We stamp small brass terminals from coil for connector makers, and our presses need new tools for a pair of terminals made together.
We therefore want a progressive stamping die set designed, to be built at 20 sets a year.

1. Stock: brass strip 0.6 mm thick and 64 mm wide, shear strength about 350 MPa. The roll feeder advances it 12.5 mm a stroke.
2. Output: two loose terminals a stroke, to the outlines on our terminal drawings. One is flat with two coined pads, each 6 x 5 mm and 0.05 mm deep. The other is bent to 90 degrees and reaches 3 mm below the strip. The two must leave the die by separate ways.
3. Burrs: at most 0.05 mm.
4. Press: 250 kN, 25 mm stroke, 200 to 400 strokes a minute. Peak load at most 175 kN. Shut height between 170 and 220 mm.
5. Mounting: at most 300 x 400 mm of bolster, held by strap clamps. A 100 mm wide discharge slot runs along the feed under the die's centre line. The ram has four M12 bolts, 120 mm apart across the feed and 140 mm along it, entering up to 22 mm.
6. Handling: at most 110 kg complete. Each half hangs from M12 eye bolts. The halves must not close the wrong way round.
7. Misfeeds: the die must take the press's M5 x 0.5 proximity sensor, so that a misfeed stops the press.
8. Running out of strip must not damage the die.
9. Upkeep: at least five regrinds of 0.1 mm before the forming tools need work. A chipped cutting edge must not cost us a main plate.
10. The setter threads new strip by hand. Oil and air at 6 bar are available, and the press enclosure guards the tool.

## Design

**What the strip asks of the press**

The load comes first. If every cutting punch cut its whole outline, the cut would be 379 mm long: 379 x 0.6 x 350 = 80 kN. Cuts overlap earlier ones, so about 234 mm is really cut, or 49 kN. Coining two 6 x 5 mm pads at 600 MPa takes at most 2 x 30 x 600 = 36 kN. As a bound I add the full 80 kN of cutting, the coining and 6.4 kN from the stripper springs: 122 kN. Beading and bending add little.

The second demand is accuracy. A burr limit of 0.05 mm on 0.6 mm brass calls for a small, even gap between punch and die. I take 0.035 mm a side, 5.8% of the thickness. Everything that locates a punch over its opening must fit inside that.

The third is height. The bent terminal hangs 3 mm below the strip, so the strip must rise further than that before each feed. I lift it 4 mm.

**Twenty-two stations along one carrier**

Holes pierced along a carrier at x = 5 mm at the first station locate the strip at the next 18. Bent terminals hang on its left, flat ones between it and the right rail. At 12.5 mm pitch, 22 stations span 21 x 12.5 = 262.5 mm, which fits a 300 mm plate. Idle stations leave room for steel between the openings.

**A stripper that clamps**

A fixed bridge over the strip would be the simplest stripper. With 4 mm of lift and 0.6 mm of strip, its tunnel would have to be over 4.6 mm high. The strip would lie loose during cutting and bending, then jump 4 mm before it came off the punches. I use a sprung plate that clamps the strip first and then stands still while the punches travel a further 4 mm.

Eight die springs of 94 N/mm are squeezed 4.5 mm when fitted and 8.5 mm at the bottom: 8 x 94 x 4.5 = 3.4 kN, rising to 8 x 94 x 8.5 = 6.4 kN. With the stripper free, even the longest forming punch is 1 mm inside it.

**Two sets of guides**

Main posts alone would align the shoes but not the floating stripper. Four 16 mm inner pins therefore pass through the stripper into the die plate. They are still 14 mm inside the die plate at the top of the stroke.

The outer posts are 25 mm. Plain bushes would need running play at a peak speed of pi x 25 x 400 / 60 = 520 mm/s. Preloaded ball cages have none, and about 22 mm of each cage is still in its bush at the top of the stroke. One post is set off by 5 mm, so the cages will not enter the bushes if a half is turned round.

None of these guides keeps the halves from parting. Hoisted by the upper half's eye bolts, the closed die would drop its lower half, about 36 kg. Two 25 x 8 mm mild steel straps therefore tie the shoes together for transport, each with one M8 screw in either shoe. A slot allows 4 mm of height either way. In the press each strap lies along the lower shoe's side, held by the same two screws.

The punches float 0.05 mm a side in their plate, and the stripper alone guides their tips. Drawn play adds up to 0.008 in the stripper windows, 2 x 0.005 at the inserts and 2 x 0.005 at the inner pins: 0.028 mm, against 0.035. Tolerances can add 2 x (0.007 + 0.005) at the flanks of seats and inserts and 2 x 0.004 at the pins: 0.060 mm in all, so a punch could strike its die. Before release the flanks must be ground much closer and with less play, or the inserts be set true to their punches.

**Edges that can be replaced**

Cutting the openings straight into the die plate would save nine pieces. One chip would then scrap a 155 x 300 x 25 mm hardened plate, and each regrind would lower the whole face. Instead, every cutting edge lies in one of eight D2 inserts, and a ninth holds the bending die. An M5 screw draws each onto the backing plate and is reached through the lower shoe. Reground inserts are shimmed back up.

The shaped cutting punches are M2; they and the bought round ones enter the die by 0.9 mm. Six regrinds of 0.1 mm leave 0.3 mm.

**Carrying the strip and letting pieces go**

Fourteen grooved lifters hold the strip's edges. Their lips flare open to catch a new end, which is set on a line sunk in the die plate. Further on, drilled lifters carry the strip under the pilots, and a bar raises terminals out of the bend die. A 4 mm pin across two exit guides holds the strip's end down.

Slugs fall through openings that widen downwards. The flat terminal drops through the shoe, helped by an air jet. The bent one slides down a 30 degree chute to a notch at the far end. Spring plungers push open-sided cut pieces off two of the punches.

**The bottom of the stroke**

A coin punch about 50 mm long shortens by 600 / 210,000 x 50 = 0.14 mm. Allowing 0.17 mm with its supports, it reaches 0.22 mm past the stripper to leave 0.05 mm. Eight stop pins stand 0.03 mm below the strip's top. Without strip they catch the stripper, and the coin punches stay 0.38 mm off the die. If the ram is set 0.2 mm low, the punch plate lands on the stripper backing and the tool stands solid.

**Plates and how they are made**

At 20 sets a year, everything special is machined from bar and plate, except the coiled cage, lifter and pin springs. The C45 shoes are 255 x 340 x 32 mm, milled, bored and ground. Along the lower shoe's weakest line, about 170 mm of steel remains. The 122 kN, taken as a line load in mid-span over the 100 mm slot, gives 122,000 x 100 / 4 / (170 x 32² / 6) = 105 MPa. Normalised C45 of this thickness yields at about 305 MPa, but fatigue at the tapped holes on that line has still to be worked out.

Die, punch and stripper plates are D2. Threads and reliefs are made before hardening; windows are wire-cut afterwards, and locating seats jig ground. Shaped punches, guides and bars keep one section along their length, so their flanks can be ground, and a heel holds each. Posts, bushes and pins are turned, hardened and ground; posts, guide bushes and inner pins have undercuts at their ground shoulders.

Ball cages, round punches, die springs, shoulder bolts, dowels, screws, plungers and the air throttle are bought.

**Order of assembly**

1. Press posts and dowels into the lower shoe, and guide bushes and dowels into the upper one.
2. Press the inner pins into the punch plate, and bond the inner bushes into die and stripper plates while they stand on these pins.
3. Load the die plate, add its backing with chute and air throttle already fitted, screw the inserts down and fix both to the shoe. Lifter springs and plugs go in from below.
4. Load the punches into the punch plate and screw it with its backing to the upper shoe.
5. Load the stripper, slide it over pins and punches and hang it on its bolts. Fit die springs, plugs and mounting plate.
6. Screw the tie straps to the lower shoe's sides, put cage springs and cages on the posts, then lower the upper half.

**Check against the brief**

1. Strip and pitch: met; 64 mm strip has 0.2 mm a side in the grooves.
2. Two terminals, separate ways: met within the die. The discharge slot needs a divider, because the flat terminals fall beside scrap. Outlines, coined depth and ejection at speed are to be tested.
3. Burrs: open until the die gap is secured as above, then to be tested.
4. Peak load: met, under 130 kN. Shut height: met, 190.6 mm. Running at 400 strokes a minute: to be tested.
5. Mounting: met; 287 x 340 mm with the tie straps and their screws, and 25 mm of depth for the ram bolts. Strap clamps have 50 mm ledges beside the plates, and the drop openings lie within 35 mm of the centre line, over the slot.
6. Mass: met, about 90 kg. Eye bolts: met, two M12 threads in the far end of each shoe. One-way closing: met with the cages fitted. Without them the bushes can pass over the posts, and the inner pins would strike the die plate, so cages go on first.
7. Misfeed: the sensor's seat is provided. A pin that finds no hole rises 3 mm and brings its collar before the sensor; the switching point is to be tested.
8. No strip: met, by the stop pins.
9. Regrinds: met, six. The plungers must be screwed deeper as their punches shorten. Chipped edges: met, by the inserts.
10. Threading by hand: to be tested.

Weak spots remain. Tolerances come on top of the 0.028 mm of play and can close the die gap, so the flanks or the setting of the inserts must change, and the gap must be checked for evenness at try-out. Coined depth depends on an estimated 0.17 mm of give. The web beside the left exit guide is only about 1 mm; that guide should move outward to thicken it. The tie straps help only if the setter stands them upright before the closed die is hoisted, and the press must not run until they are laid down again. A warning plate must say so on the die; it isn't in the model yet.

design.py (build123d, millimetres) builds the pieces and their assembly, and ends with product, the parts list, where each made piece names the folder of its shop programs. Its other words: bodies: what moves as one, the first standing still; joins: how the copies of a body hold; joints: a tree, each at 0 in the pose drawn; after: joints that move first; holds_by: the pair that keeps a setting, or hand, or load; stops: copies that meet at the end of a range; followers: pushed along until they touch; springs: their two ends; order: each copy with the way it comes from, and how far; show: about six seconds of the product at work; comes_out: pulls right out; part_of: the larger machine; yearly: how many are made in a year; spec: the ratings, loads, sizes and flows of such a product; turn: leaves its place by turning; tolerances: datums, sizes and fits that matter, by piece. Part 1 of 2:

FILE: design.py
"""Each piece is built as it stands in the press: x across the strip, y along the feed."""
import math

from build123d import *


# Plates
SHOE_W, SHOE_L, SHOE_T, SHOE_EDGE = 255, 340, 32, 1
PLATE_W, PLATE_L, PLATE_EDGE = 155, 300, 0.5
DIE_T, DIE_BACK_T = 25, 15
STRIPPER_T, STRIPPER_BACK_T, STRIPPER_BACK_W = 20, 9.8, 120
HOLDER_T, HOLDER_BACK_T = 20, 16  # punch plate and its backing
MOUNT_W, MOUNT_L, MOUNT_T = 165, 330, 20
OPEN_X, OPEN_Y = -305, -31

# Strip and stroke
STRIP_T, PITCH, FIRST_STATION = 0.6, 12.5, -132  # brass, 64 wide
DIE_GAP, GUIDE_GAP, SEAT_GAP = 0.035, 0.008, 0.005  # a side: punch in die, punch in stripper, insert in its seat
SEAT_PLACE, INSERT_PLACE = 0.007, 0.005  # plus or minus, each ground flank of seats and inserts
SEAT_R, INSERT_R = 1.5, 2  # the seats' corners are drilled, and the inserts' corners clear them
MILL_R, FINE_MILL_R, BRIDGE_SLOT_R = 1.5, 1, 2  # corners of milled clearance windows and relief slots
BREAK = 0.3  # on the edges that a hand meets, and as the punches' lead-in; cutting edges stay sharp
HOLDER_RELIEF = 8  # the punch plate's windows are milled clear so far, and wire-cut over the rest
HOLDER_GAP = 0.05  # the punches float in their plate, and the stripper alone guides them
TRAVEL, LIFT, STROKE = 4, 4, 25  # stripper, strip, press ram
RESERVE = 0.2  # stripper travel left at the bottom of the stroke; then the tool stands solid on its stop pins, before the coin punches reach the die
LAND, RELIEF = 3, 0.3  # a step under the cutting land in place of a taper
SLUG_GAP = 0.8  # round punches and slugs in the backing plates
PRESS, LEAD = 0.03, 0.5  # interference of press fits and their lead-in
UNDERCUT_R, UNDERCUT_DEPTH = 1, 0.3  # run-out for the grinding wheel


def mirrored(x, y):
    return [(sx * x, sy * y) for sx in (-1, 1) for sy in (-1, 1)]


def station(k):
    return FIRST_STATION + k * PITCH


# Main guides: die posts 25 with ball cages 25 x 31
POST_OFFSET = 5  # of one post, so that the halves go together one way only
POSTS = [(x, y - POST_OFFSET * (x < 0 < y)) for x, y in mirrored(100, 110)]
POST_D, POST_H, POST_COLLAR_D, POST_COLLAR_H, POST_M, POST_TAP = 25, 138, 33, 5, 8, 16
BUSH_BORE, BUSH_D, BUSH_H = 31, 39, 47
POST_SEAT_L, BUSH_SEAT_D, BUSH_SEAT_L = 31, 37, 30
CAGE_L, CAGE_WALL, BALL_ROWS, BALLS_A_ROW = 71, 2.4, 12, 12
CAGE_SPRING_D, CAGE_SPRING_WIRE, CAGE_SPRING_L, CAGE_SPRING_FREE = 30, 2, 59, 60

# Inner guides
PINS = mirrored(58, 100)
PIN_D, PIN_PROUD, PIN_M, PIN_TAP = 16, 36, 5, 10
PIN_HEAD_D, PIN_GROOVE_PITCH = 19, 5
PIN_GROOVES = [PIN_GROOVE_PITCH * k + UNDERCUT_R for k in range(1, 12)]  # for oil, as round as the undercuts
PIN_NOTCHES, PIN_NOTCH_R = [(x + math.copysign(PIN_D / 2, x), y, 2 * PIN_D, PIN_D) for x, y in PINS], 7  # in the stripper backing
LINER_D, LINER_L = 22, STRIPPER_T
PIN_PLAY, PIN_POSITION = 0.01, 0.015  # in their bushes; tolerance of their holes
BOND = 0.04  # the bushes are bonded in while they stand on the pins, stripper and die set true to each other
STOPS = [(-48, -130), (48, -130), (-48, 130), (48, 130), (-48, 58), (48, 67), (48, -60), (-48, 3)]
STOP_D = 10
STOP_HEAD_D, STOP_PLAY, STOP_EDGE = 13, 0.2, 0.3
STOP_L = DIE_T + STRIP_T - 0.03  # just under the strip, so that the stripper clamps it

# Punches: width, length, reach past the stripper at the bottom of the stroke, [(x, station)]
# Bent terminals hang on the left of the carrier, flat ones between it and the right rail; each cut ends inside an earlier one
CUT = STRIP_T + 0.9
CUTTING = {
    "root": (6, 4, CUT, [(-3, 0)]),
    "notch": (3, 8, CUT, [(-0.5, 2), (-13.5, 9), (-24.5, 9), (13, 9.5), (19.5, 9.5), (26, 9.5)]),
    "trim": (20, 3, CUT, [(-14.5, 5)]),
    "slit": (13, 3, CUT, [(19.5, 11.5)]),
    "edge": (9, 13, CUT, [(-28.5, 13.5)]),  # takes off the left rail
    "parting": (15, 11, CUT, [(19.5, 15)]),  # cuts both necks of the flat terminal
    "chop": (7, 3, CUT, [(30, 17.6)]),  # its near edge chops the right rail
}
OPEN_BEYOND = {"parting": 7, "chop": 11}  # their die openings run on along the feed
CUTOFF_X, CUTOFF_W = -1.5, 4  # cuts the bent terminal's neck; the bare carrier runs on to a scrap reel
CUTOFF = {"cutoff": (CUTOFF_W, 6, CUT, [(CUTOFF_X - CUTOFF_W / 2, 20.5)])}
FORMING = {"bead": (4, 3, 0.3, [(-5, 11.5)]), "prebend": (9, 6, 1.2, [(-19, 17)]), "bend": (9, 6, 3, [(-19, 18)])}  # the ears go to 45, then 90 degrees
COIN_DEPTH, COIN_GIVE = 0.05, 0.17  # punch, backing and die give so much at 600 MPa
COINING = {"coin": (6, 5, COIN_DEPTH + COIN_GIVE, [(15, 13), (24, 13)])}
PUNCHES = CUTTING | CUTOFF | FORMING | COINING
SHEDDING = ("edge", "parting")  # a spring plunger in the tip pushes the cut piece off
PLUNGER_SUNK, PLUNGER_TAP, PLUNGER_ROOM_D = 0.3, 17, 5
SPRING_PLUNGER_D = 4  # thread, M
SPRING_PLUNGER_L = 15  # body length, without the nose
SPRING_PLUNGER_NOSE = 1.5  # pin diameter
SPRING_PLUNGER_S = 1.5  # stroke; the nose stands out as far
SPRING_PLUNGER_SLOT = 0.6  # screwdriver slot's width; 0 with a hexagon socket
SPRING_PLUNGER_HEX = 0  # hexagon socket across flats; 0 with a slot
SPRING_PLUNGER_DEEP = 0.7  # depth of the slot or socket
CORNER, NOSE, DIE_RADIUS = 0.5, 1, 0.4  # radii of upright corners and of forming edges on punch and die
HEEL_W, HEEL_OUT, HEAD_H, HEAD_D, HEAD_SEAT_D = 4, 1.5, 5, 5, 5.5  # heels and heads that hold the tooling
SEAT_H = HEAD_H + 0.1  # so that the plates clamp on each other and not on a head
CARRIER_X, PIERCE_D, SHANK_D, POINT_L = 5, 2, 3, 6
PIERCES = [(CARRIER_X, station(0)), (22, station(0))]

# Sprung pins in the stripper, their tips as (diameter, z): pilots, ejectors that push the carrier off them, and a misfeed pin
PILOTS, EJECTORS = [(CARRIER_X, station(k)) for k in range(1, 19)], [(CARRIER_X, station(k + 0.5)) for k in range(4, 18)]
MISFEED = (CARRIER_X, station(21))
PILOT_D, PILOT_PROUD, PILOT_NOSE, PILOT_HOLE_D = PIERCE_D - 2 * GUIDE_GAP, 2, 1.2, 2.5
PILOT_TIP = [(1, -PILOT_PROUD), (PILOT_D, PILOT_NOSE - PILOT_PROUD), (PILOT_D, 0), (SHANK_D, 1)]
EJECTOR_TIP, MISFEED_TIP = [(2.4, -1.2), (SHANK_D, -0.9)], [(1.2, -3), (1.8, -2), (1.8, 0), (SHANK_D, 1)]
COLLAR_D, MISFEED_COLLAR_D, COLLAR_PLAY, COLLAR_Z, COLLAR_TOP, TAIL_D, RETRACT = 4, 7, 0.5, 7, 10, 2.5, 3.2
PIN_SPRING_WIRE, PIN_SPRING_L, PIN_SPRING_FREE = 0.5, STRIPPER_T - COLLAR_TOP, 12.5
SPRUNG_PINS = [*PILOTS, MISFEED, *EJECTORS]
EJECTOR_HOLE_D = 3.2  # they locate nothing
SENSOR_M, SENSOR_PITCH, SENSOR_Z = 5, 0.5, 11.5  # seat for the press's inductive sensor M5 x 0.5, which sees the misfeed pin's collar rise
SENSOR_DEPTH = PLATE_L / 2 - MISFEED[1]


def boxes_of(punches, beyond={}):
    """Each punch, or its die opening, as a box: x, y, width, length."""
    return [(x, station(k) + beyond.get(kind, 0) / 2, w, l + beyond.get(kind, 0)) for kind, (w, l, _, places) in punches.items() for x, k in places]


def within(insert, items):
    x, y, w, l = insert
    return [item for item in items if abs(item[0] - x) < w / 2 and abs(item[1] - y) < l / 2]


def outside(inserts, items):
    return [item for item in items if not any(within(insert, [item]) for insert in inserts)]


def heels(boxes):
    return [(x, y - l / 2) for x, y, _, l in boxes]


SLUGS, FORMS, PUNCH_BOXES = boxes_of(CUTTING, OPEN_BEYOND), boxes_of(FORMING), boxes_of(PUNCHES)
PLUNGERS = boxes_of({kind: CUTTING[kind] for kind in SHEDDING})

# Die plate: every cutting edge lies in an insert, which one screw draws onto the backing
EXIT_X, EXIT_W = -4, 44
PIERCE_INSERT, NOTCH_INSERT, TRIM_INSERT, SLOT_INSERT = (8.5, -132, 35, 12), (7, -107, 24, 15), (-15, -44, 28, 64), (19.5, -1, 21, 38)
EDGE_INSERT, PARTING_INSERT, CHOP_INSERT = (-28.5, 32, 17, 30), (19.5, 53.5, 21, 35), (30, 88.5, 14, 31)
FORM_INSERT, CUTOFF_INSERT = (-22, station(17.5), 25, 26), (EXIT_X, 127, EXIT_W, 22)
DIE_INSERTS = [PIERCE_INSERT, NOTCH_INSERT, TRIM_INSERT, SLOT_INSERT, EDGE_INSERT, PARTING_INSERT, CHOP_INSERT, FORM_INSERT, CUTOFF_INSERT]
INSERT_SCREWS = [(13.5, -132), (13, -107), (-18, -50), (19.5, 0.5), (-28.5, 22), (19.5, 41.5), (30, 79), (-29, 87), (11.5, 124)]
INSERT_TAP, INSERT_SINK = 11, 9
SHORT_GUIDE, LONG_GUIDE, GUIDE_H = (-36.2, 0, 8, 24), (36.2, 22, 8, 44), 6
BRIDGE_X, BRIDGE_Y, BRIDGE_D, BRIDGE_L = -6, 111, 4, 50  # a pin across the exit guides holds the strip's end down
BRIDGE_Z, BRIDGE_SEAT_D, EXIT_GUIDE_H = DIE_T + LIFT + 1 + BRIDGE_D / 2, BRIDGE_D - 0.01, 11
EXIT_GUIDES = [(BRIDGE_X + side * 21.5, BRIDGE_Y, 6, 7) for side in (-1, 1)]
GUIDES = [SHORT_GUIDE, LONG_GUIDE, *EXIT_GUIDES]
EXIT_NOTCH, CHUTE_NOTCH = (EXIT_X, 136, EXIT_W, 40), (EXIT_X, 148, EXIT_W, 12)
DIE_SEATS = [*DIE_INSERTS[:-1], EXIT_NOTCH]  # the cut-off insert lies at the end of the exit notch
CHUTE_GAP_W = 28  # the flat terminals fall through the shoe; the bent ones fall in here and slide down the chute
CHUTE_GAP = (CUTOFF_X - CHUTE_GAP_W / 2, 131, CHUTE_GAP_W, 24)
CUTS = [*SLUGS, CHUTE_GAP]
CHUTE_W, CHUTE_L, CHUTE_H, CHUTE_AT = 23, 25, 14, (-14, 132)
CHUTE_SLOPE, CHUTE_TAP, CHUTE_SCREW_Y = 30, 8, -4
CHUTE_SCREW = (CHUTE_AT[0], CHUTE_AT[1] + CHUTE_SCREW_Y)
DIE_RELIEFS = [*[(-5, station(k + 0.5), 5.5, 5.5) for k in range(12, 20)], (-18, station(15), 7, 6), (15, 78, 6, 10)]
EAR_RELIEF = (-19, 109, 9, 15)  # wire-cut, so that its corners clear the bent ears
START_LINE, START_LINE_DEPTH, START_LINE_R = (-27, -125.5, 30, 1), 0.3, 0.4  # the end of a new strip is set on it
SIDE_NOTCH, SIDE_NOTCH_CORNERS, SIDE_NOTCH_D = (68, 1.5, 24, 19), [(56, -8), (56, 11)], 5
DIE_HOLES = {6: [(-22, -114), (26, -113), (-2, -120), (-17, -88), (-27, 12), (46, 35)], 3: [(-27, 68), (-15, 68), (-26, 55), (-16, 20)]}

# Lifters
GUIDE_LIFTERS = [(34, y) for y in (-140, -120, -100, -80, -60, -41, -23)] + [(-34, y) for y in (-140, -120, -100, -80, -63, -47, -32)]
PILOT_LIFTERS = [(CARRIER_X, station(k)) for k in (*range(4, 16), 17, 19)]
PILOT_HOLES = [p for p in [*PILOTS, MISFEED] if p not in PILOT_LIFTERS]
BAR_W, BAR_L, BAR_LIFTERS = 3, 20, [(-10, -90), (-11, station(17.5))]  # the second lifts the terminals out of the bend die
BAR_SLOT, KNOCK_OUT_SLOT = (*BAR_LIFTERS[0], BAR_W, BAR_L), (BAR_LIFTERS[1][0] + 1, BAR_LIFTERS[1][1], BAR_W + 2, BAR_L)
LIFTERS = [*GUIDE_LIFTERS, *PILOT_LIFTERS, *BAR_LIFTERS]
GUIDE_LIFTER_D, GUIDE_LIFTER_NECK, GUIDE_LIFTER_GROOVE, PILOT_LIFTER_D = 6, 3.6, 1, 5
FLARE_D, FLARE = 4.2, 30  # from this diameter the groove's lips open out, to catch a strip's end
LIFTER_RELIEF_D, LIFTER_RELIEF_DEPTH = 8, 5
LIFTER_PLAY, GUIDE_PLAY = 0.12, 0.03  # round lifters in holes that are reamed before hardening; a side, guides and bars in wire-cut windows
LIFTER_HEAD_D, LIFTER_HEAD_H, LIFTER_ROOM_D = 8, 9, 8.5
LIFTER_SPRING_D, LIFTER_SPRING_WIRE, LIFTER_PLUG_M, LIFTER_PLUG_L, LIFTER_PLUG_TAP = 6, 0.6, 8, 10, 16
PLUG_SUNK, LIFTER_SPRING_FREE = 1, 34
BAR_SECTION = (0, 0, BAR_W - 2 * GUIDE_PLAY, BAR_L - 2 * GUIDE_PLAY)
GUIDE_LIFTER_L, GROOVE_Z = DIE_T + LIFT + STRIP_T + LIFTER_RELIEF_DEPTH, DIE_T + LIFT - (GUIDE_LIFTER_GROOVE - STRIP_T) / 2
LIFTER_SPRING_L = SHOE_T + DIE_BACK_T - LIFTER_HEAD_H - LIFTER_PLUG_L - PLUG_SUNK

# Windows of the lower shoe for slugs, air and terminals
SHOE_WINDOWS = [(8.5, -132, 33, 11), (-0.5, -107, 10, 14), (-14.5, -69.5, 24, 10), (-19, -19.5, 16, 15), (19.5, -13.25, 18, 15), (19.5, 11.75, 18, 10), (-28.5, 36.75, 12, 17), (19.5, 59, 18, 23),
                (8, 68, 14, 12), (30, 93.5, 10, 17), (EXIT_X, 160, EXIT_W, 38)]
SHOE_ACCESS = outside(SHOE_WINDOWS, INSERT_SCREWS)
POCKET_R = 4.5

# The side fitting, in a port G1/8 to ISO 228, feeds a downward air jet that draws the flat terminals through the shoe
AIR_Y, AIR_D, AIR_THREAD, AIR_PITCH, AIR_CORE, AIR_TAP = 68, 5, 9.73, 0.907, 8.8, 9
JET, JET_D = (5, AIR_Y), 3
AIR_DEPTH = PLATE_W / 2 + JET[0] + AIR_D / 2

# Stripper
STRIPPER_INSERTS = [TRIM_INSERT, SLOT_INSERT]
STRIPPER_INSERT_SCREWS = [screw for insert in STRIPPER_INSERTS for screw in within(insert, INSERT_SCREWS)]
STRIPPER_POCKETS, STRIPPER_POCKET_DEPTH, STRIPPER_POCKET_R = [(-37.5, 0, 12, 30), (37.5, 21.5, 12, 50), (22.5, 36.5, 25, 21)], 7, 2.5
STRIPPER_SINKS, STRIPPER_SINK_D = [(-6.5, station(k)) for k in range(6, 11)], 7
STRIPPER_SLOTS = [*[(-19, station(k), 6, 3) for k in (12, 13, 14, 15, 16, 19)], *[(-2, station(k), 6, 3) for k in (3, 4)], (-27, 19, 5, 3), (-9, 21, 6, 6), (-11, 86, 3, 7), (-12, 105, 4, 4)]
BRIDGE_SLOTS = [*[(x, y, 9, 10) for x, y, _, _ in EXIT_GUIDES], (BRIDGE_X, BRIDGE_Y, BRIDGE_L, BRIDGE_D + 1)]
ROW_X = 48
STRIPPER_SCREWS = [(-ROW_X, y) for y in (-138, -61, 2, 65, 129)] + [(ROW_X, y) for y in (-140, -27, 22, 60, 129)]
STRIPPER_VENTS = [(-ROW_X, -123), (ROW_X, 73)]
STRIPPER_HOLES, STRIPPER_HOLE_D = [(-ROW_X, y) for y in (-115, -74, -23, 27, 77, 121, 144)] + [(ROW_X, y) for y in (-126, -117, -3)], 4
BOLTS = mirrored(66, 120)
BOLT_D, BOLT_L, BOLT_THREAD_L, BOLT_HEAD_D, BOLT_HEAD_H, BOLT_HOLE_D, BOLT_ROOM_D = 10, 50, 13, 16, 7, 10.5, 17  # ISO 7379
SPRINGS = mirrored(47, 44) + mirrored(36, 108)
SPRING_D, SPRING_BORE, SPRING_L, SPRING_HOLE_D = 19.2, 10.5, 46.5, 20.5  # ISO 10243, 20 x 51
SPRING_PLUG_M, SPRING_PLUG_PITCH, SPRING_PLUG_L = 22, 1.5, 25  # 0.7 under the shoe's back

# Fastening: ISO 4762 screws (clearance hole, head diameter, counterbore, socket), ISO 8734 dowels
SCREW = {5: (5.5, 8.5, 10, 4), 8: (9, 13, 14, 6)}
THREAD_PITCH, TAP_DRILL = {5: 0.8, 8: 1.25, 12: 1.75}, {4: 3.3, 5: 4.2, 8: 6.8, 12: 10.2}
RUN_OUT = 4  # the tap drill goes on past the thread
BIG, SMALL, LONG_SCREW_L, MOUNT_SCREW_L, SMALL_SCREW_L = 8, 5, 50, 25, 12
SHOE_SINK, MOUNT_SINK, SMALL_SINK, MOUNT_TAP = 12, 9, 7, 17
DOWEL_L, DOWEL_GRIP, DOWEL_ROOM_D = 60, 28, 8.5  # long enough to stay in shoe and plate if one works loose
DOWEL_OVER, DOWEL_SLIP = 0.01, 0.02  # m6 pins, tight in the shoes and free in the hardened plates
DIE_SCREWS = [*mirrored(66, 134), (-66, 82), (66, 68), (-66, 11), (66, -64)]
DIE_DOWELS = mirrored(66, 120)
HOLDER_SCREWS, HOLDER_DOWELS = [*mirrored(44, 136), (-66, 0), (66, 0)], [(-28, -136), (28, 130)]  # the dowels fit one way round
MOUNT_SCREWS = mirrored(20, 150)
RAM_HOLES, RAM_M, RAM_ROOM_D, RAM_ROOM_DEPTH = mirrored(60, 70), 12, 14, 5  # for the ram's bolts and for eye bolts DIN 580
EYE_X, EYE_TAP = (-90, 90), 24  # eye threads M12 in the far end of each shoe, from which a half is hung to turn it over
PRY_X, PRY_Z, PRY_D, PRY_DEPTH = (-66, 66), 5, 6, 8

DIE_FACE = SHOE_T + DIE_BACK_T + DIE_T
PUNCH_L = HOLDER_T + RESERVE + STRIPPER_BACK_T + STRIPPER_T  # to the stripper's face at the bottom of the stroke
PIN_L = PUNCH_L + TRAVEL + PIN_PROUD
SHUT_HEIGHT = DIE_FACE + STRIP_T + PUNCH_L + HOLDER_BACK_T + SHOE_T + MOUNT_T

# Tie straps lie along the lower shoe's sides; for transport each is turned upright, and the screw in its slot goes into the upper shoe
TIE_W, TIE_T, TIE_END_R, TIE_TAP = 25, 8, 12, 20
TIE_SPAN = SHUT_HEIGHT - MOUNT_T - SHOE_T + TRAVEL  # off the press, the upper half stands on its stripper
TIE_SCREWS = [(0, 0), (0, -TIE_SPAN)]
UP = (Align.CENTER, Align.CENTER, Align.MIN)


# Features: each works on the piece that is being built, from height z upward
def slab(width, length, thick, edge):
    with BuildSketch() as outline:
        RectangleRounded(width, length, 2 * edge)
    chamfer(extrude(outline.sketch, thick).edges().filter_by(Plane.XY), edge)


def holes(places, d, depth, z=0):
    if places:
        with Locations(*[(x, y, z) for x, y in places]):
            Cylinder(d / 2, depth, align=UP, mode=Mode.SUBTRACT)


def windows(boxes, gap, depth, z=0, radius=CORNER):
    if boxes:
        with BuildSketch(Plane.XY.offset(z)) as outlines:
            for x, y, w, l in boxes:
                with Locations((x, y)):
                    RectangleRounded(w + 2 * gap, l + 2 * gap, radius + gap)
        extrude(outlines.sketch, depth, mode=Mode.SUBTRACT)


def screw_holes(places, m, thick, sink, z=0):
    holes(places, SCREW[m][0], thick)
    holes(places, SCREW[m][2], sink, z)


def tapped(places, m, depth, z=0, way=1):
    holes(places, m, depth, min(z, z + way * depth))
    holes(places, TAP_DRILL[m], depth + RUN_OUT, min(z, z + way * (depth + RUN_OUT)))


def eye_threads():
    with Locations(*[Location((x, SHOE_L / 2, SHOE_T / 2), (90, 0, 0)) for x in EYE_X]):
        Cylinder(RAM_M / 2, EYE_TAP, align=UP, mode=Mode.SUBTRACT)
        Cylinder(TAP_DRILL[RAM_M] / 2, EYE_TAP + RUN_OUT, align=UP, mode=Mode.SUBTRACT)


def tie_threads(places):
    with Locations(*[Location((side * SHOE_W / 2, y, SHOE_T / 2), (0, -90 * side, 0)) for side in (-1, 1) for _, y in places]):
        Cylinder(BIG / 2, TIE_TAP, align=UP, mode=Mode.SUBTRACT)
        Cylinder(TAP_DRILL[BIG] / 2, TIE_TAP + RUN_OUT, align=UP, mode=Mode.SUBTRACT)


def block(box, height, radius=CORNER):
    with BuildSketch() as section, Locations(box[:2]):
        RectangleRounded(*box[2:], radius)
    extrude(section.sketch, height)


def heel_width(width):
    return min(HEEL_W, width - 2 * CORNER)


def heeled_block(box, height, heel_z, heel_h=HEAD_H, nose_at=None):
    """An upright block with a heel on its near side; nose_at rounds two edges of its bottom (0) or top (-1)."""
    x, y, w, l = box
    block(box, height)
    if nose_at is not None:
        with BuildSketch(Plane.YZ.offset(x)) as side, Locations((y, height / 2)):
            fillet(Rectangle(l, height).vertices().group_by(Axis.Y)[nose_at], NOSE)
        extrude(side.sketch, w, both=True, mode=Mode.INTERSECT)
    with Locations((x, y - (l + HEEL_OUT) / 2, heel_z)):
        Box(heel_width(w), HEEL_OUT, heel_h, align=UP)


def turned(outline, undercuts=()):
    """A round body from its half section, as (diameter, z), with round undercuts at ground shoulders."""
    with BuildSketch(Plane.XZ) as section:
        Polygon(*[(d / 2, z) for d, z in outline], align=None)
        for d, z in undercuts:
            with Locations((d / 2 - UNDERCUT_DEPTH + UNDERCUT_R, z)):
                Circle(UNDERCUT_R, mode=Mode.SUBTRACT)
    revolve(section.sketch, Axis.Z)


def hexagon(across, z, height, mode):
    with BuildSketch(Plane.XY.offset(z)) as section:
        RegularPolygon(across / 2, 6, major_radius=False)
    extrude(section.sketch, height, mode=mode)


def die_openings(cuts, forms, pierces):
    windows(cuts, DIE_GAP, DIE_T)
    windows(cuts, RELIEF, DIE_T - LAND)
    if forms:
        windows(forms, STRIP_T, DIE_T)
        fillet(edges(Select.LAST).group_by(Axis.Z)[-1], DIE_RADIUS)
    holes(pierces, PIERCE_D + 2 * DIE_GAP, DIE_T)
    holes(pierces, SHANK_D, DIE_T - LAND)


def guide_windows(boxes):
    windows(boxes, GUIDE_GAP, STRIPPER_T)
    chamfer(edges(Select.LAST).group_by(Axis.Z)[-1], BREAK)


# Lower half
def make_lower_shoe():
    with BuildPart() as shoe:
        slab(SHOE_W, SHOE_L, SHOE_T, SHOE_EDGE)
        holes(POSTS, POST_D, SHOE_T)
        holes(PINS, BOLT_ROOM_D, SHOE_T)
        holes(DIE_DOWELS, BIG, SHOE_T)
        screw_holes(DIE_SCREWS, BIG, SHOE_T, SHOE_SINK)
        holes(LIFTERS, TAP_DRILL[LIFTER_PLUG_M], SHOE_T)
        holes(LIFTERS, LIFTER_PLUG_M, LIFTER_PLUG_TAP)
        holes(SHOE_ACCESS, SCREW[BIG][0], SHOE_T)
        tie_threads(TIE_SCREWS)
        eye_threads()
        windows(SHOE_WINDOWS, 0, SHOE_T, radius=POCKET_R)
    return shoe.part


def make_die_backing():
    with BuildPart() as plate:
        slab(PLATE_W, PLATE_L, DIE_BACK_T, PLATE_EDGE)
        holes(PINS, BOLT_ROOM_D, DIE_BACK_T)
        holes(DIE_SCREWS, SCREW[BIG][0], DIE_BACK_T)
        holes(DIE_DOWELS, DOWEL_ROOM_D, DIE_BACK_T)
        holes(LIFTERS, LIFTER_ROOM_D, DIE_BACK_T)
        holes(PIERCES, SMALL, DIE_BACK_T)
        holes([JET], JET_D, DIE_BACK_T / 2)
        screw_holes([CHUTE_SCREW, *INSERT_SCREWS], SMALL, DIE_BACK_T, INSERT_SINK)
        windows(SLUGS, SLUG_GAP, DIE_BACK_T, radius=MILL_R - SLUG_GAP)
        windows([(*p, BAR_W, BAR_L) for p in BAR_LIFTERS], HEEL_OUT + CORNER, DIE_BACK_T)
        windows([CHUTE_NOTCH], 0, DIE_BACK_T, radius=MILL_R)
        with Locations(Location((-PLATE_W / 2, AIR_Y, DIE_BACK_T / 2), (0, 90, 0))):
            Cylinder(AIR_D / 2, AIR_DEPTH, align=UP, mode=Mode.SUBTRACT)
            Cylinder(AIR_CORE / 2, AIR_TAP + RUN_OUT, align=UP, mode=Mode.SUBTRACT)
            Cylinder(AIR_THREAD / 2, AIR_TAP, align=UP, mode=Mode.SUBTRACT)
    return plate.part


def make_die_plate():
    with BuildPart() as plate:
        slab(PLATE_W, PLATE_L, DIE_T, PLATE_EDGE)
        holes(DIE_SCREWS, BIG, DIE_T)
        holes(DIE_DOWELS, BIG + DOWEL_SLIP, DIE_T)
        holes(PINS, LINER_D, DIE_T)
        holes(STOPS, STOP_D, DIE_T)
        holes(STOPS, STOP_HEAD_D + 1, SEAT_H)
        holes(GUIDE_LIFTERS, GUIDE_LIFTER_D, DIE_T)
        holes(PILOT_LIFTERS, PILOT_LIFTER_D, DIE_T)
        holes(outside(DIE_INSERTS, PILOT_HOLES), PILOT_HOLE_D, DIE_T)
        holes(SIDE_NOTCH_CORNERS, SIDE_NOTCH_D, DIE_T)
        for d, places in DIE_HOLES.items():
            holes(places, d, DIE_T)
        holes(heels(GUIDES), HEAD_SEAT_D, SEAT_H)
        windows(DIE_SEATS, SEAT_GAP, DIE_T, radius=SEAT_R - SEAT_GAP)
        windows(GUIDES, GUIDE_PLAY, DIE_T)
        windows(DIE_RELIEFS, 0, DIE_T, radius=MILL_R)
        windows([BAR_SLOT, EAR_RELIEF, SIDE_NOTCH], 0, DIE_T)
        windows([START_LINE], 0, START_LINE_DEPTH, DIE_T - START_LINE_DEPTH, START_LINE_R)
        die_openings([], outside(DIE_INSERTS, FORMS), [])
    return plate.part


def make_die_insert(box):
    with BuildPart() as insert:
        block(box, DIE_T, INSERT_R)
        die_openings(within(box, CUTS), within(box, FORMS), within(box, PIERCES))
        windows(within(box, [KNOCK_OUT_SLOT]), 0, DIE_T)
        holes(within(box, PILOT_HOLES), PILOT_HOLE_D, DIE_T)
        tapped(within(box, INSERT_SCREWS), SMALL, INSERT_TAP)
    return insert.part


def strip_guide(box):
    with BuildPart() as guide:
        heeled_block((0, 0, *box[2:]), DIE_T + GUIDE_H, 0, nose_at=-1)
    return guide.part


def make_short_guide():
    return strip_guide(SHORT_GUIDE)


def make_long_guide():
    return strip_guide(LONG_GUIDE)


def make_exit_guide():
    with BuildPart() as guide:
        heeled_block((0, 0, *EXIT_GUIDES[0][2:]), DIE_T + EXIT_GUIDE_H, 0, nose_at=-1)
        with Locations(Location((0, 0, BRIDGE_Z), (0, 90, 0))):
            Hole(BRIDGE_SEAT_D / 2)
    return guide.part


def make_bar_lifter():
    with BuildPart() as bar:
        heeled_block(BAR_SECTION, LIFTER_HEAD_H + DIE_T + LIFT, 0, LIFTER_HEAD_H, nose_at=-1)
    return bar.part


def make_chute():
    rise = CHUTE_L / 2 * math.tan(math.radians(CHUTE_SLOPE))
    with BuildPart() as chute:
        with BuildSketch(Plane.YZ):
            Polygon((-CHUTE_L / 2, 0), (CHUTE_L / 2, 0), (CHUTE_L / 2, CHUTE_H - rise), (-CHUTE_L / 2, CHUTE_H + rise), align=None)
        extrude(amount=CHUTE_W / 2, both=True)
        tapped([(0, CHUTE_SCREW_Y)], SMALL, CHUTE_TAP)
    return chute.part


def make_guide_post():
    seat, top = POST_D + PRESS, POST_H
    with BuildPart() as post:
        turned([(0, -POST_SEAT_L), (seat - 2, -POST_SEAT_L), (seat, 2 - POST_SEAT_L), (seat, 0), (POST_COLLAR_D, 0), (POST_COLLAR_D, POST_COLLAR_H - 1), (POST_COLLAR_D - 2, POST_COLLAR_H),
                (POST_D, POST_COLLAR_H), (POST_D, top - 2), (POST_D - 2, top), (0, top)], [(POST_D, -UNDERCUT_R), (POST_D, POST_COLLAR_H + UNDERCUT_R)])
        with Locations((0, 0, top)):
            CounterSinkHole(POST_M / 2, POST_M / 2 + 1, POST_TAP, 60)
            Hole(TAP_DRILL[POST_M] / 2, POST_TAP + RUN_OUT)
    return post.part


def make_guide_lifter():
    d, top, low, high = GUIDE_LIFTER_D - LIFTER_PLAY, GUIDE_LIFTER_L, GROOVE_Z, GROOVE_Z + GUIDE_LIFTER_GROOVE
    lip = (d - FLARE_D) / 2 * math.tan(math.radians(FLARE))
    with BuildPart() as lifter:
        turned([(0, -LIFTER_HEAD_H), (LIFTER_HEAD_D, -LIFTER_HEAD_H), (LIFTER_HEAD_D, 0), (d, 0), (d, low - lip), (FLARE_D, low), (GUIDE_LIFTER_NECK, low),
                (GUIDE_LIFTER_NECK, high), (FLARE_D, high), (d, high + lip), (d, top - LEAD), (d - 2 * LEAD, top), (0, top)])
    return lifter.part


def make_pilot_lifter():
    d, top = PILOT_LIFTER_D - LIFTER_PLAY, DIE_T + LIFT
    with BuildPart() as lifter:
        turned([(0, -LIFTER_HEAD_H), (LIFTER_HEAD_D, -LIFTER_HEAD_H), (LIFTER_HEAD_D, 0), (d, 0), (d, top - LEAD), (d - 2 * LEAD, top), (0, top)])
        holes([(0, 0)], PILOT_HOLE_D, 2 * PILOT_PROUD, top - 2 * PILOT_PROUD)
    return lifter.part


def make_stop_pin():
    with BuildPart() as pin:
        Cylinder((STOP_D - STOP_PLAY) / 2, STOP_L, align=UP)
        chamfer(pin.edges().sort_by(Axis.Z)[-1], STOP_EDGE)
        Cylinder(STOP_HEAD_D / 2, HEAD_H, align=UP)
    return pin.part


def make_tie_strap():
    """Lying flat, its round hole on the origin and its slot toward the near end."""
    hole = SCREW[BIG][0]
    with BuildPart() as strap:
        block((0, -(TIE_SPAN + LIFT) / 2, TIE_W, TIE_SPAN + LIFT + TIE_W), TIE_T, TIE_END_R)
        holes(TIE_SCREWS[:1], hole, TIE_T)
        windows([(*TIE_SCREWS[1], hole, hole + 2 * LIFT)], 0, TIE_T, radius=BIG / 2)
    return strap.part


def make_inner_bush():
    with BuildPart() as bush:
        Cylinder((LINER_D - BOND) / 2, LINER_L, align=UP)
        Hole(PIN_D / 2)
        chamfer(bush.edges().filter_by(GeomType.CIRCLE), LEAD)
    return bush.part


# Upper half
def make_upper_shoe():
    with BuildPart() as shoe:
        slab(SHOE_W, SHOE_L, SHOE_T, SHOE_EDGE)
        holes(POSTS, BUSH_SEAT_D, SHOE_T)
        holes(BOLTS, BOLT_ROOM_D, SHOE_T)
        holes(SPRINGS, SPRING_PLUG_M, SHOE_T)
        holes(HOLDER_DOWELS, BIG, SHOE_T)
        tapped(MOUNT_SCREWS, BIG, MOUNT_TAP, SHOE_T, -1)
        holes(RAM_HOLES, RAM_ROOM_D, RAM_ROOM_DEPTH, SHOE_T - RAM_ROOM_DEPTH)
        tie_threads(TIE_SCREWS[:1])
        eye_threads()
        screw_holes(HOLDER_SCREWS, BIG, SHOE_T, SHOE_SINK, SHOE_T - SHOE_SINK)
    return shoe.part


def make_mounting_plate():
    with BuildPart() as plate:
        slab(MOUNT_W, MOUNT_L, MOUNT_T, SHOE_EDGE)
        holes(RAM_HOLES, RAM_M, MOUNT_T)
        holes(BOLTS + HOLDER_SCREWS, BOLT_ROOM_D, MOUNT_T)  # stripper and punch plate come off with this plate in place
        screw_holes(MOUNT_SCREWS, BIG, MOUNT_T, MOUNT_SINK, MOUNT_T - MOUNT_SINK)
    return plate.part


def make_punch_backing():
    with BuildPart() as plate:
        slab(PLATE_W, PLATE_L, HOLDER_BACK_T, PLATE_EDGE)
        holes(SPRINGS, SPRING_HOLE_D, HOLDER_BACK_T)
        holes(BOLTS, BOLT_HOLE_D, HOLDER_BACK_T)
        holes(HOLDER_SCREWS, SCREW[BIG][0], HOLDER_BACK_T)
        holes(HOLDER_DOWELS, DOWEL_ROOM_D, HOLDER_BACK_T)
        with Locations(*[Location((x, -PLATE_L / 2, PRY_Z), (-90, 0, 0)) for x in PRY_X]):
            Cylinder(PRY_D / 2, PRY_DEPTH, align=UP, mode=Mode.SUBTRACT)
    return plate.part


def make_punch_plate():
    with BuildPart() as plate:
        slab(PLATE_W, PLATE_L, HOLDER_T, PLATE_EDGE)
        holes(SPRINGS, SPRING_HOLE_D, HOLDER_T)
        holes(BOLTS, BOLT_HOLE_D, HOLDER_T)
        holes(HOLDER_SCREWS, BIG, HOLDER_T)
        holes(HOLDER_DOWELS, BIG + DOWEL_SLIP, HOLDER_T)
        holes(PINS, PIN_D, HOLDER_T)
        holes(PINS, PIN_HEAD_D + 1, SEAT_H, HOLDER_T - SEAT_H)
        holes(PIERCES, SHANK_D + 2 * HOLDER_GAP, HOLDER_T)
        holes(PIERCES + heels(PUNCH_BOXES), HEAD_SEAT_D, SEAT_H, HOLDER_T - SEAT_H)
        windows(PUNCH_BOXES, HOLDER_GAP, HOLDER_T)
        windows(PUNCH_BOXES, SLUG_GAP, HOLDER_RELIEF, radius=MILL_R - SLUG_GAP)
    return plate.part


def make_stripper_backing():
    with BuildPart() as plate:
        slab(STRIPPER_BACK_W, PLATE_L, STRIPPER_BACK_T, PLATE_EDGE)
        screw_holes(STRIPPER_SCREWS + STRIPPER_INSERT_SCREWS, SMALL, STRIPPER_BACK_T, SMALL_SINK, STRIPPER_BACK_T - SMALL_SINK)
        holes(STRIPPER_VENTS, SMALL, STRIPPER_BACK_T)
        holes(PIERCES, STRIPPER_HOLE_D, STRIPPER_BACK_T)
        windows(PUNCH_BOXES, SLUG_GAP, STRIPPER_BACK_T, radius=MILL_R - SLUG_GAP)
        windows(PIN_NOTCHES, SLUG_GAP, STRIPPER_BACK_T, radius=PIN_NOTCH_R)
    return plate.part


def make_stripper_plate():
    with BuildPart() as plate:
        slab(PLATE_W, PLATE_L, STRIPPER_T, PLATE_EDGE)
        holes(PINS, LINER_D, STRIPPER_T)
        holes(BOLTS, BIG, STRIPPER_T)
        holes(STRIPPER_SCREWS + STRIPPER_VENTS, SMALL, STRIPPER_T)
        holes(STRIPPER_HOLES, STRIPPER_HOLE_D, STRIPPER_T)
        holes(GUIDE_LIFTERS, LIFTER_RELIEF_D, LIFTER_RELIEF_DEPTH)
        holes(outside(STRIPPER_INSERTS, STRIPPER_SINKS), STRIPPER_SINK_D, LIFTER_RELIEF_DEPTH)
        holes([*PIERCES, *PILOTS, MISFEED], SHANK_D + 2 * GUIDE_GAP, STRIPPER_T)
        holes(EJECTORS, EJECTOR_HOLE_D, STRIPPER_T)
        holes(PILOTS + EJECTORS, COLLAR_D + COLLAR_PLAY, STRIPPER_T, COLLAR_Z)
        holes([MISFEED], MISFEED_COLLAR_D + COLLAR_PLAY, STRIPPER_T, COLLAR_Z)
        with Locations(Location((CARRIER_X, PLATE_L / 2, SENSOR_Z), (90, 0, 0))):
            Cylinder(SENSOR_M / 2, SENSOR_DEPTH, align=UP, mode=Mode.SUBTRACT)
        windows(STRIPPER_POCKETS, 0, STRIPPER_POCKET_DEPTH, radius=STRIPPER_POCKET_R)
        windows(STRIPPER_INSERTS, SEAT_GAP, STRIPPER_T, radius=SEAT_R - SEAT_GAP)
        guide_windows(outside(STRIPPER_INSERTS, PUNCH_BOXES))
        windows(STRIPPER_SLOTS, 0, STRIPPER_POCKET_DEPTH, radius=FINE_MILL_R)
        windows(BRIDGE_SLOTS, 0, STRIPPER_T, radius=BRIDGE_SLOT_R)
    return plate.part


def make_stripper_insert(box):
    with BuildPart() as insert:
        block(box, STRIPPER_T, INSERT_R)
        guide_windows(within(box, PUNCH_BOXES))
        holes(within(box, STRIPPER_SINKS), STRIPPER_SINK_D, LIFTER_RELIEF_DEPTH)
        tapped(within(box, INSERT_SCREWS), SMALL, INSERT_TAP, STRIPPER_T, -1)
    return insert.part


def make_punch(kind):
    """A shaped punch, its tip on z = 0. Cutting edges are ground square, forming edges rounded."""
    w, l, reach, _ = PUNCHES[kind]
    with BuildPart() as punch:
        heeled_block((0, 0, w, l), PUNCH_L + reach, PUNCH_L + reach - HEAD_H, nose_at=0 if kind in FORMING else None)
        if kind in SHEDDING:
            holes([(0, 0)], SPRING_PLUNGER_D, PLUNGER_TAP)
            holes([(0, 0)], PLUNGER_ROOM_D, PUNCH_L, PLUNGER_TAP)
    return punch.part


def make_sprung_pin(tip, collar):
    """Pilot, ejector or misfeed pin, the stripper's face on z = 0. Its tail guides the spring and stops on the backing."""
    end = STRIPPER_T - RETRACT
    with BuildPart() as pin:
        turned([(0, tip[0][1]), *tip, (SHANK_D, COLLAR_Z), (collar, COLLAR_Z), (collar, COLLAR_TOP), (TAIL_D, COLLAR_TOP), (TAIL_D, end), (0, end)])
    return pin.part


def make_inner_pin():
    d, seat, runs, under_head = PIN_D - PIN_PLAY, PIN_D + PRESS, PIN_L - HOLDER_T, PIN_L - HEAD_H
    with BuildPart() as pin:
        turned([(0, 0), (d - 2, 0), (d, 2), (d, runs), (seat, runs), (seat, under_head), (PIN_HEAD_D, under_head), (PIN_HEAD_D, PIN_L), (0, PIN_L)],
               [(PIN_D, z) for z in (*PIN_GROOVES, under_head - UNDERCUT_R)])
        with Locations(Rot(180, 0, 0)):
            CounterSinkHole(PIN_M / 2, PIN_M / 2 + 0.5, PIN_TAP, 60)
            Hole(TAP_DRILL[PIN_M] / 2, PIN_TAP + RUN_OUT)
    return pin.part


def make_guide_bush():
    seat = BUSH_SEAT_D + PRESS
    with BuildPart() as bush:
        turned([(BUSH_BORE + 1 + 2 * BREAK, -BUSH_H), (BUSH_D - 1, -BUSH_H), (BUSH_D, 0.5 - BUSH_H), (BUSH_D, 0), (seat, 0), (seat, BUSH_SEAT_L - 2), (seat - 1, BUSH_SEAT_L),
                (BUSH_BORE + 2 * BREAK, BUSH_SEAT_L), (BUSH_BORE, BUSH_SEAT_L - BREAK), (BUSH_BORE, 3 - BUSH_H), (BUSH_BORE + 1, BREAK - BUSH_H)], [(BUSH_SEAT_D, UNDERCUT_R)])
    return bush.part


# Springs and bought parts
def make_spring(d, bore, length):
    with BuildPart() as spring:
        Cylinder(d / 2, length, align=UP)
        Hole(bore / 2)
    return spring.part


def make_ball_cage():
    # Cage and balls are one solid, without the balls' few microns of preload
    ball, middle = (BUSH_BORE - POST_D) / 2, (BUSH_BORE + POST_D) / 4
    with BuildPart() as cage:
        Cylinder(middle + CAGE_WALL / 2, CAGE_L, align=UP)
        Hole(middle - CAGE_WALL / 2)
        chamfer(cage.edges().filter_by(GeomType.CIRCLE).group_by(SortBy.RADIUS)[-1], 0.8)
        with Locations(*[Location((0, 0, CAGE_L * (row + 1) / (BALL_ROWS + 1)), (0, 0, 10 * row + 5)) for row in range(BALL_ROWS)]), PolarLocations(middle, BALLS_A_ROW):
            Sphere(ball / 2, rotation=(0, 0, 90))
    return cage.part


def make_round_punch():
    length = PUNCH_L + CUT
    with BuildPart() as punch:
        turned([(0, 0), (PIERCE_D, 0), (PIERCE_D, POINT_L), (SHANK_D, POINT_L + 3), (SHANK_D, length - HEAD_H), (HEAD_D, length - HEAD_H), (HEAD_D, length), (0, length)])
    return punch.part


def make_screw(m, length):
    with BuildPart() as screw:
        turned([(0, -length), (m - 1.2, -length), (m, 0.6 - length), (m, 0), (SCREW[m][1], 0), (SCREW[m][1], 0.9 * m), (SCREW[m][1] - 0.2 * m, m), (0, m)])
        hexagon(SCREW[m][3], m, -0.55 * m, Mode.SUBTRACT)
    return screw.part


def make_plug(m, length, socket):
    with BuildPart() as plug:
        turned([(0, -length), (m - 1.2, -length), (m, 0.6 - length), (m, 0), (0, 0)])
        hexagon(socket, 0, -0.4 * length, Mode.SUBTRACT)
    return plug.part


def make_stripper_bolt():
    with BuildPart() as bolt:
        turned([(0, -BOLT_THREAD_L), (BIG - 1.5, -BOLT_THREAD_L), (BIG, 0.75 - BOLT_THREAD_L), (BIG, 0), (BOLT_D, 0), (BOLT_D, BOLT_L), (BOLT_HEAD_D, BOLT_L), (BOLT_HEAD_D, BOLT_L + BOLT_HEAD_H), (0, BOLT_L + BOLT_HEAD_H)])
        hexagon(5, BOLT_L + BOLT_HEAD_H, -4.2, Mode.SUBTRACT)
    return bolt.part


def make_dowel(d, length):
    with BuildPart() as dowel:
        Cylinder((d + DOWEL_OVER) / 2, length, align=UP)
        chamfer(dowel.edges().filter_by(GeomType.CIRCLE), LEAD)
    return dowel.part


def make_spring_plunger_body():
    lip = 0.15 * SPRING_PLUNGER_D
    with BuildPart() as body:
        with Locations((0, 0, -SPRING_PLUNGER_L / 2)):
            Cylinder(SPRING_PLUNGER_D / 2, SPRING_PLUNGER_L)
        chamfer(body.edges().filter_by(GeomType.CIRCLE), 0.1 * SPRING_PLUNGER_D)
        with Locations((0, 0, -lip / 2)):
            Cylinder(SPRING_PLUNGER_NOSE / 2 + 0.05, lip, mode=Mode.SUBTRACT)
        with Locations((0, 0, -lip - 0.35 * SPRING_PLUNGER_L)):
            Cylinder(SPRING_PLUNGER_NOSE / 2 + 0.08 * SPRING_PLUNGER_D, 0.7 * SPRING_PLUNGER_L, mode=Mode.SUBTRACT)  # room for the spring
        if SPRING_PLUNGER_SLOT:
            with Locations((0, 0, SPRING_PLUNGER_DEEP / 2 - SPRING_PLUNGER_L)):
                Box(2 * SPRING_PLUNGER_D, SPRING_PLUNGER_SLOT, SPRING_PLUNGER_DEEP, mode=Mode.SUBTRACT)
        else:
            with BuildSketch(Plane.XY.offset(-SPRING_PLUNGER_L)):
                RegularPolygon(SPRING_PLUNGER_HEX / 2, 6, major_radius=False)
            extrude(amount=SPRING_PLUNGER_DEEP, mode=Mode.SUBTRACT)
    return body.part


def make_spring_plunger_pin():
    lip = 0.15 * SPRING_PLUNGER_D
    with BuildPart() as pin:
        with Locations((0, 0, (SPRING_PLUNGER_S - lip) / 2)):
            Cylinder(SPRING_PLUNGER_NOSE / 2, SPRING_PLUNGER_S + lip)
        fillet(pin.edges().filter_by(GeomType.CIRCLE).sort_by(Axis.Z)[-1], 0.42 * SPRING_PLUNGER_NOSE)
        with Locations((0, 0, -lip - 0.1 * SPRING_PLUNGER_D - 0.01)):
            Cylinder(SPRING_PLUNGER_NOSE / 2 + 0.07 * SPRING_PLUNGER_D, 0.2 * SPRING_PLUNGER_D + 0.02)  # the collar, stops under the lip
    return pin.part


def make_air_throttle():
    with BuildPart() as valve:
        turned([(0, -7), (AIR_THREAD, -7), (AIR_THREAD, 0), (11, 0), (11, 17), (9, 17), (9, 32), (0, 32)])
        hexagon(12, 0, 5, Mode.ADD)
        hexagon(12, 21, 10, Mode.ADD)
        with Locations(Location((0, 0, 11), (-90, 0, 0))):
            Cylinder(3, 10, align=UP)
            with Locations((0, 0, 9)):
                Cylinder(5, 4, align=UP)
        Hole(AIR_D / 2 - 0.5, 40)
    return valve.part


def set_out(piece, places, z, frame=Pos(), turn=0):
    return [frame * Pos(x, y, z) * Rot(turn, 0, 0) * piece for x, y, *_ in places]


def beside(piece, places, z):
    """Copies on the lower shoe's right side, then on its left, z outward from the shoe."""
    return [copy for side in (1, -1) for copy in set_out(piece, places, z, Pos(side * SHOE_W / 2, 0, SHOE_T / 2) * Rot(0, 90 * side, 0))]


# Heights in the lower half from the floor, in the upper half from the mounting plate's back
DIE_Z, AIR_Z, CAGE_Z = SHOE_T + DIE_BACK_T, SHOE_T + DIE_BACK_T / 2, SHOE_T + POST_COLLAR_H + CAGE_SPRING_L
UPPER = Pos(OPEN_X, OPEN_Y, 0) * Rot(0, 180, 0)
TOP_SHOE_Z = -MOUNT_T - SHOE_T
HOLDER_TOP = TOP_SHOE_Z - HOLDER_BACK_T
HOLDER_Z = HOLDER_TOP - HOLDER_T
SPRING_Z = HOLDER_Z - TRAVEL - RESERVE
STRIPPER_TOP = SPRING_Z - STRIPPER_BACK_T
STRIPPER_Z = STRIPPER_TOP - STRIPPER_T
CUT_Z = HOLDER_TOP - PUNCH_L - CUT


def punches(kind):
    return set_out(make_punch(kind), boxes_of({kind: PUNCHES[kind]}), HOLDER_TOP - PUNCH_L - PUNCHES[kind][2], UPPER)

if __name__ == "__main__":
    bush, screw, small_screw, dowel = make_inner_bush(), make_screw(BIG, LONG_SCREW_L), make_screw(SMALL, SMALL_SCREW_L), make_dowel(BIG, DOWEL_L)
    assembly = Compound(children=[
        make_lower_shoe(),  # Lower shoe-1
        Pos(0, 0, SHOE_T) * make_die_backing(),  # Die backing-1
        Pos(0, 0, DIE_Z) * make_die_plate(),  # Die plate-1
        Pos(0, 0, DIE_Z) * make_die_insert(PIERCE_INSERT),  # Pierce die-1
        Pos(0, 0, DIE_Z) * make_die_insert(NOTCH_INSERT),  # Notch die-1
        Pos(0, 0, DIE_Z) * make_die_insert(TRIM_INSERT),  # Trim die-1
        Pos(0, 0, DIE_Z) * make_die_insert(SLOT_INSERT),  # Slot die-1
        Pos(0, 0, DIE_Z) * make_die_insert(EDGE_INSERT),  # Edge die-1
        Pos(0, 0, DIE_Z) * make_die_insert(PARTING_INSERT),  # Parting die-1
        Pos(0, 0, DIE_Z) * make_die_insert(CHOP_INSERT),  # Chop die-1
        Pos(0, 0, DIE_Z) * make_die_insert(FORM_INSERT),  # Bend die-1
        Pos(0, 0, DIE_Z) * make_die_insert(CUTOFF_INSERT),  # Cutoff die-1
        Pos(*SHORT_GUIDE[:2], DIE_Z) * make_short_guide(),  # Short guide-1
        Pos(*LONG_GUIDE[:2], DIE_Z) * make_long_guide(),  # Long guide-1
        *set_out(make_exit_guide(), EXIT_GUIDES, DIE_Z),  # Exit guide
        Pos(BRIDGE_X - BRIDGE_L / 2, BRIDGE_Y, DIE_Z + BRIDGE_Z) * Rot(0, 90, 0) * make_dowel(BRIDGE_D, BRIDGE_L),  # Bridge pin-1
        Pos(*CHUTE_AT, DIE_Z) * make_chute(),  # Chute-1
        *set_out(make_stop_pin(), STOPS, DIE_Z),  # Stop pin
        *set_out(bush, PINS, DIE_FACE - LINER_L),  # Inner bush
        *set_out(make_guide_lifter(), GUIDE_LIFTERS, DIE_Z),  # Guide lifter
        *set_out(make_pilot_lifter(), PILOT_LIFTERS, DIE_Z),  # Pilot lifter
        *set_out(make_bar_lifter(), BAR_LIFTERS, DIE_Z - LIFTER_HEAD_H),  # Bar lifter
        *set_out(make_spring(LIFTER_SPRING_D, LIFTER_SPRING_D - 2 * LIFTER_SPRING_WIRE, LIFTER_SPRING_L), LIFTERS, PLUG_SUNK + LIFTER_PLUG_L),  # Lifter spring
        *set_out(make_plug(LIFTER_PLUG_M, LIFTER_PLUG_L, 4), LIFTERS, PLUG_SUNK, turn=180),  # Lifter plug
        *set_out(screw, DIE_SCREWS, SHOE_SINK, turn=180),  # Plate screw
        *set_out(dowel, DIE_DOWELS, SHOE_T - DOWEL_GRIP),  # Dowel
        *set_out(small_screw, [CHUTE_SCREW, *INSERT_SCREWS], SHOE_T + INSERT_SINK, turn=180),  # Small screw
        Pos(-PLATE_W / 2, AIR_Y, AIR_Z) * Rot(90, -90, 0) * make_air_throttle(),  # Air throttle-1
        *set_out(make_guide_post(), POSTS, SHOE_T),  # Guide post
        *set_out(make_spring(CAGE_SPRING_D, CAGE_SPRING_D - 2 * CAGE_SPRING_WIRE, CAGE_SPRING_L), POSTS, SHOE_T + POST_COLLAR_H),  # Cage spring
        *set_out(make_ball_cage(), POSTS, CAGE_Z),  # Ball cage
        UPPER * Pos(0, 0, -MOUNT_T) * make_mounting_plate(),  # Mounting plate-1
        UPPER * Pos(0, 0, TOP_SHOE_Z) * make_upper_shoe(),  # Upper shoe-1
        UPPER * Pos(0, 0, HOLDER_TOP) * make_punch_backing(),  # Punch backing-1
        UPPER * Pos(0, 0, HOLDER_Z) * make_punch_plate(),  # Punch plate-1
        UPPER * Pos(0, 0, STRIPPER_TOP) * make_stripper_backing(),  # Stripper backing-1
        UPPER * Pos(0, 0, STRIPPER_Z) * make_stripper_plate(),  # Stripper plate-1
        UPPER * Pos(0, 0, STRIPPER_Z) * make_stripper_insert(TRIM_INSERT),  # Trim stripper insert-1
        UPPER * Pos(0, 0, STRIPPER_Z) * make_stripper_insert(SLOT_INSERT),  # Slot stripper insert-1
        *set_out(make_guide_bush(), POSTS, TOP_SHOE_Z, UPPER),  # Guide bush
        *set_out(make_inner_pin(), PINS, HOLDER_TOP - PIN_L, UPPER),  # Inner pin
        *set_out(bush, PINS, STRIPPER_Z, UPPER),  # Inner bush
        *set_out(make_sprung_pin(PILOT_TIP, COLLAR_D), PILOTS, STRIPPER_Z, UPPER),  # Pilot
        *set_out(make_sprung_pin(MISFEED_TIP, MISFEED_COLLAR_D), [MISFEED], STRIPPER_Z, UPPER),  # Misfeed pin
        *set_out(make_sprung_pin(EJECTOR_TIP, COLLAR_D), EJECTORS, STRIPPER_Z, UPPER),  # Ejector pin
        *set_out(make_spring(COLLAR_D, COLLAR_D - 2 * PIN_SPRING_WIRE, PIN_SPRING_L), SPRUNG_PINS, STRIPPER_Z + COLLAR_TOP, UPPER),  # Pin spring
        *set_out(make_round_punch(), PIERCES, CUT_Z, UPPER),  # Round punch
        *punches("root"),  # Root punch
        *punches("notch"),  # Notch punch
        *punches("trim"),  # Trim punch
        *punches("slit"),  # Slit punch
        *punches("edge"),  # Edge punch
        *punches("parting"),  # Parting punch
        *punches("chop"),  # Chop punch
        *punches("cutoff"),  # Cutoff punch
        *punches("bead"),  # Bead punch
        *punches("prebend"),  # Prebend punch
        *punches("bend"),  # Bend punch
        *punches("coin"),  # Coin punch
        *set_out(make_spring_plunger_body(), PLUNGERS, CUT_Z + PLUNGER_SUNK, UPPER, 180),  # Plunger body
        *set_out(make_spring_plunger_pin(), PLUNGERS, CUT_Z + PLUNGER_SUNK, UPPER, 180),  # Plunger pin
        *set_out(make_stripper_bolt(), BOLTS, STRIPPER_TOP, UPPER),  # Stripper bolt
        *set_out(make_spring(SPRING_D, SPRING_BORE, SPRING_L), SPRINGS, SPRING_Z, UPPER),  # Die spring
        *set_out(make_plug(SPRING_PLUG_M, SPRING_PLUG_L, 12), SPRINGS, SPRING_Z + SPRING_L + SPRING_PLUG_L, UPPER),  # Spring plug
        *set_out(screw, HOLDER_SCREWS, -MOUNT_T - SHOE_SINK, UPPER),  # Plate screw
        *set_out(dowel, HOLDER_DOWELS, TOP_SHOE_Z + DOWEL_GRIP - DOWEL_L, UPPER),  # Dowel
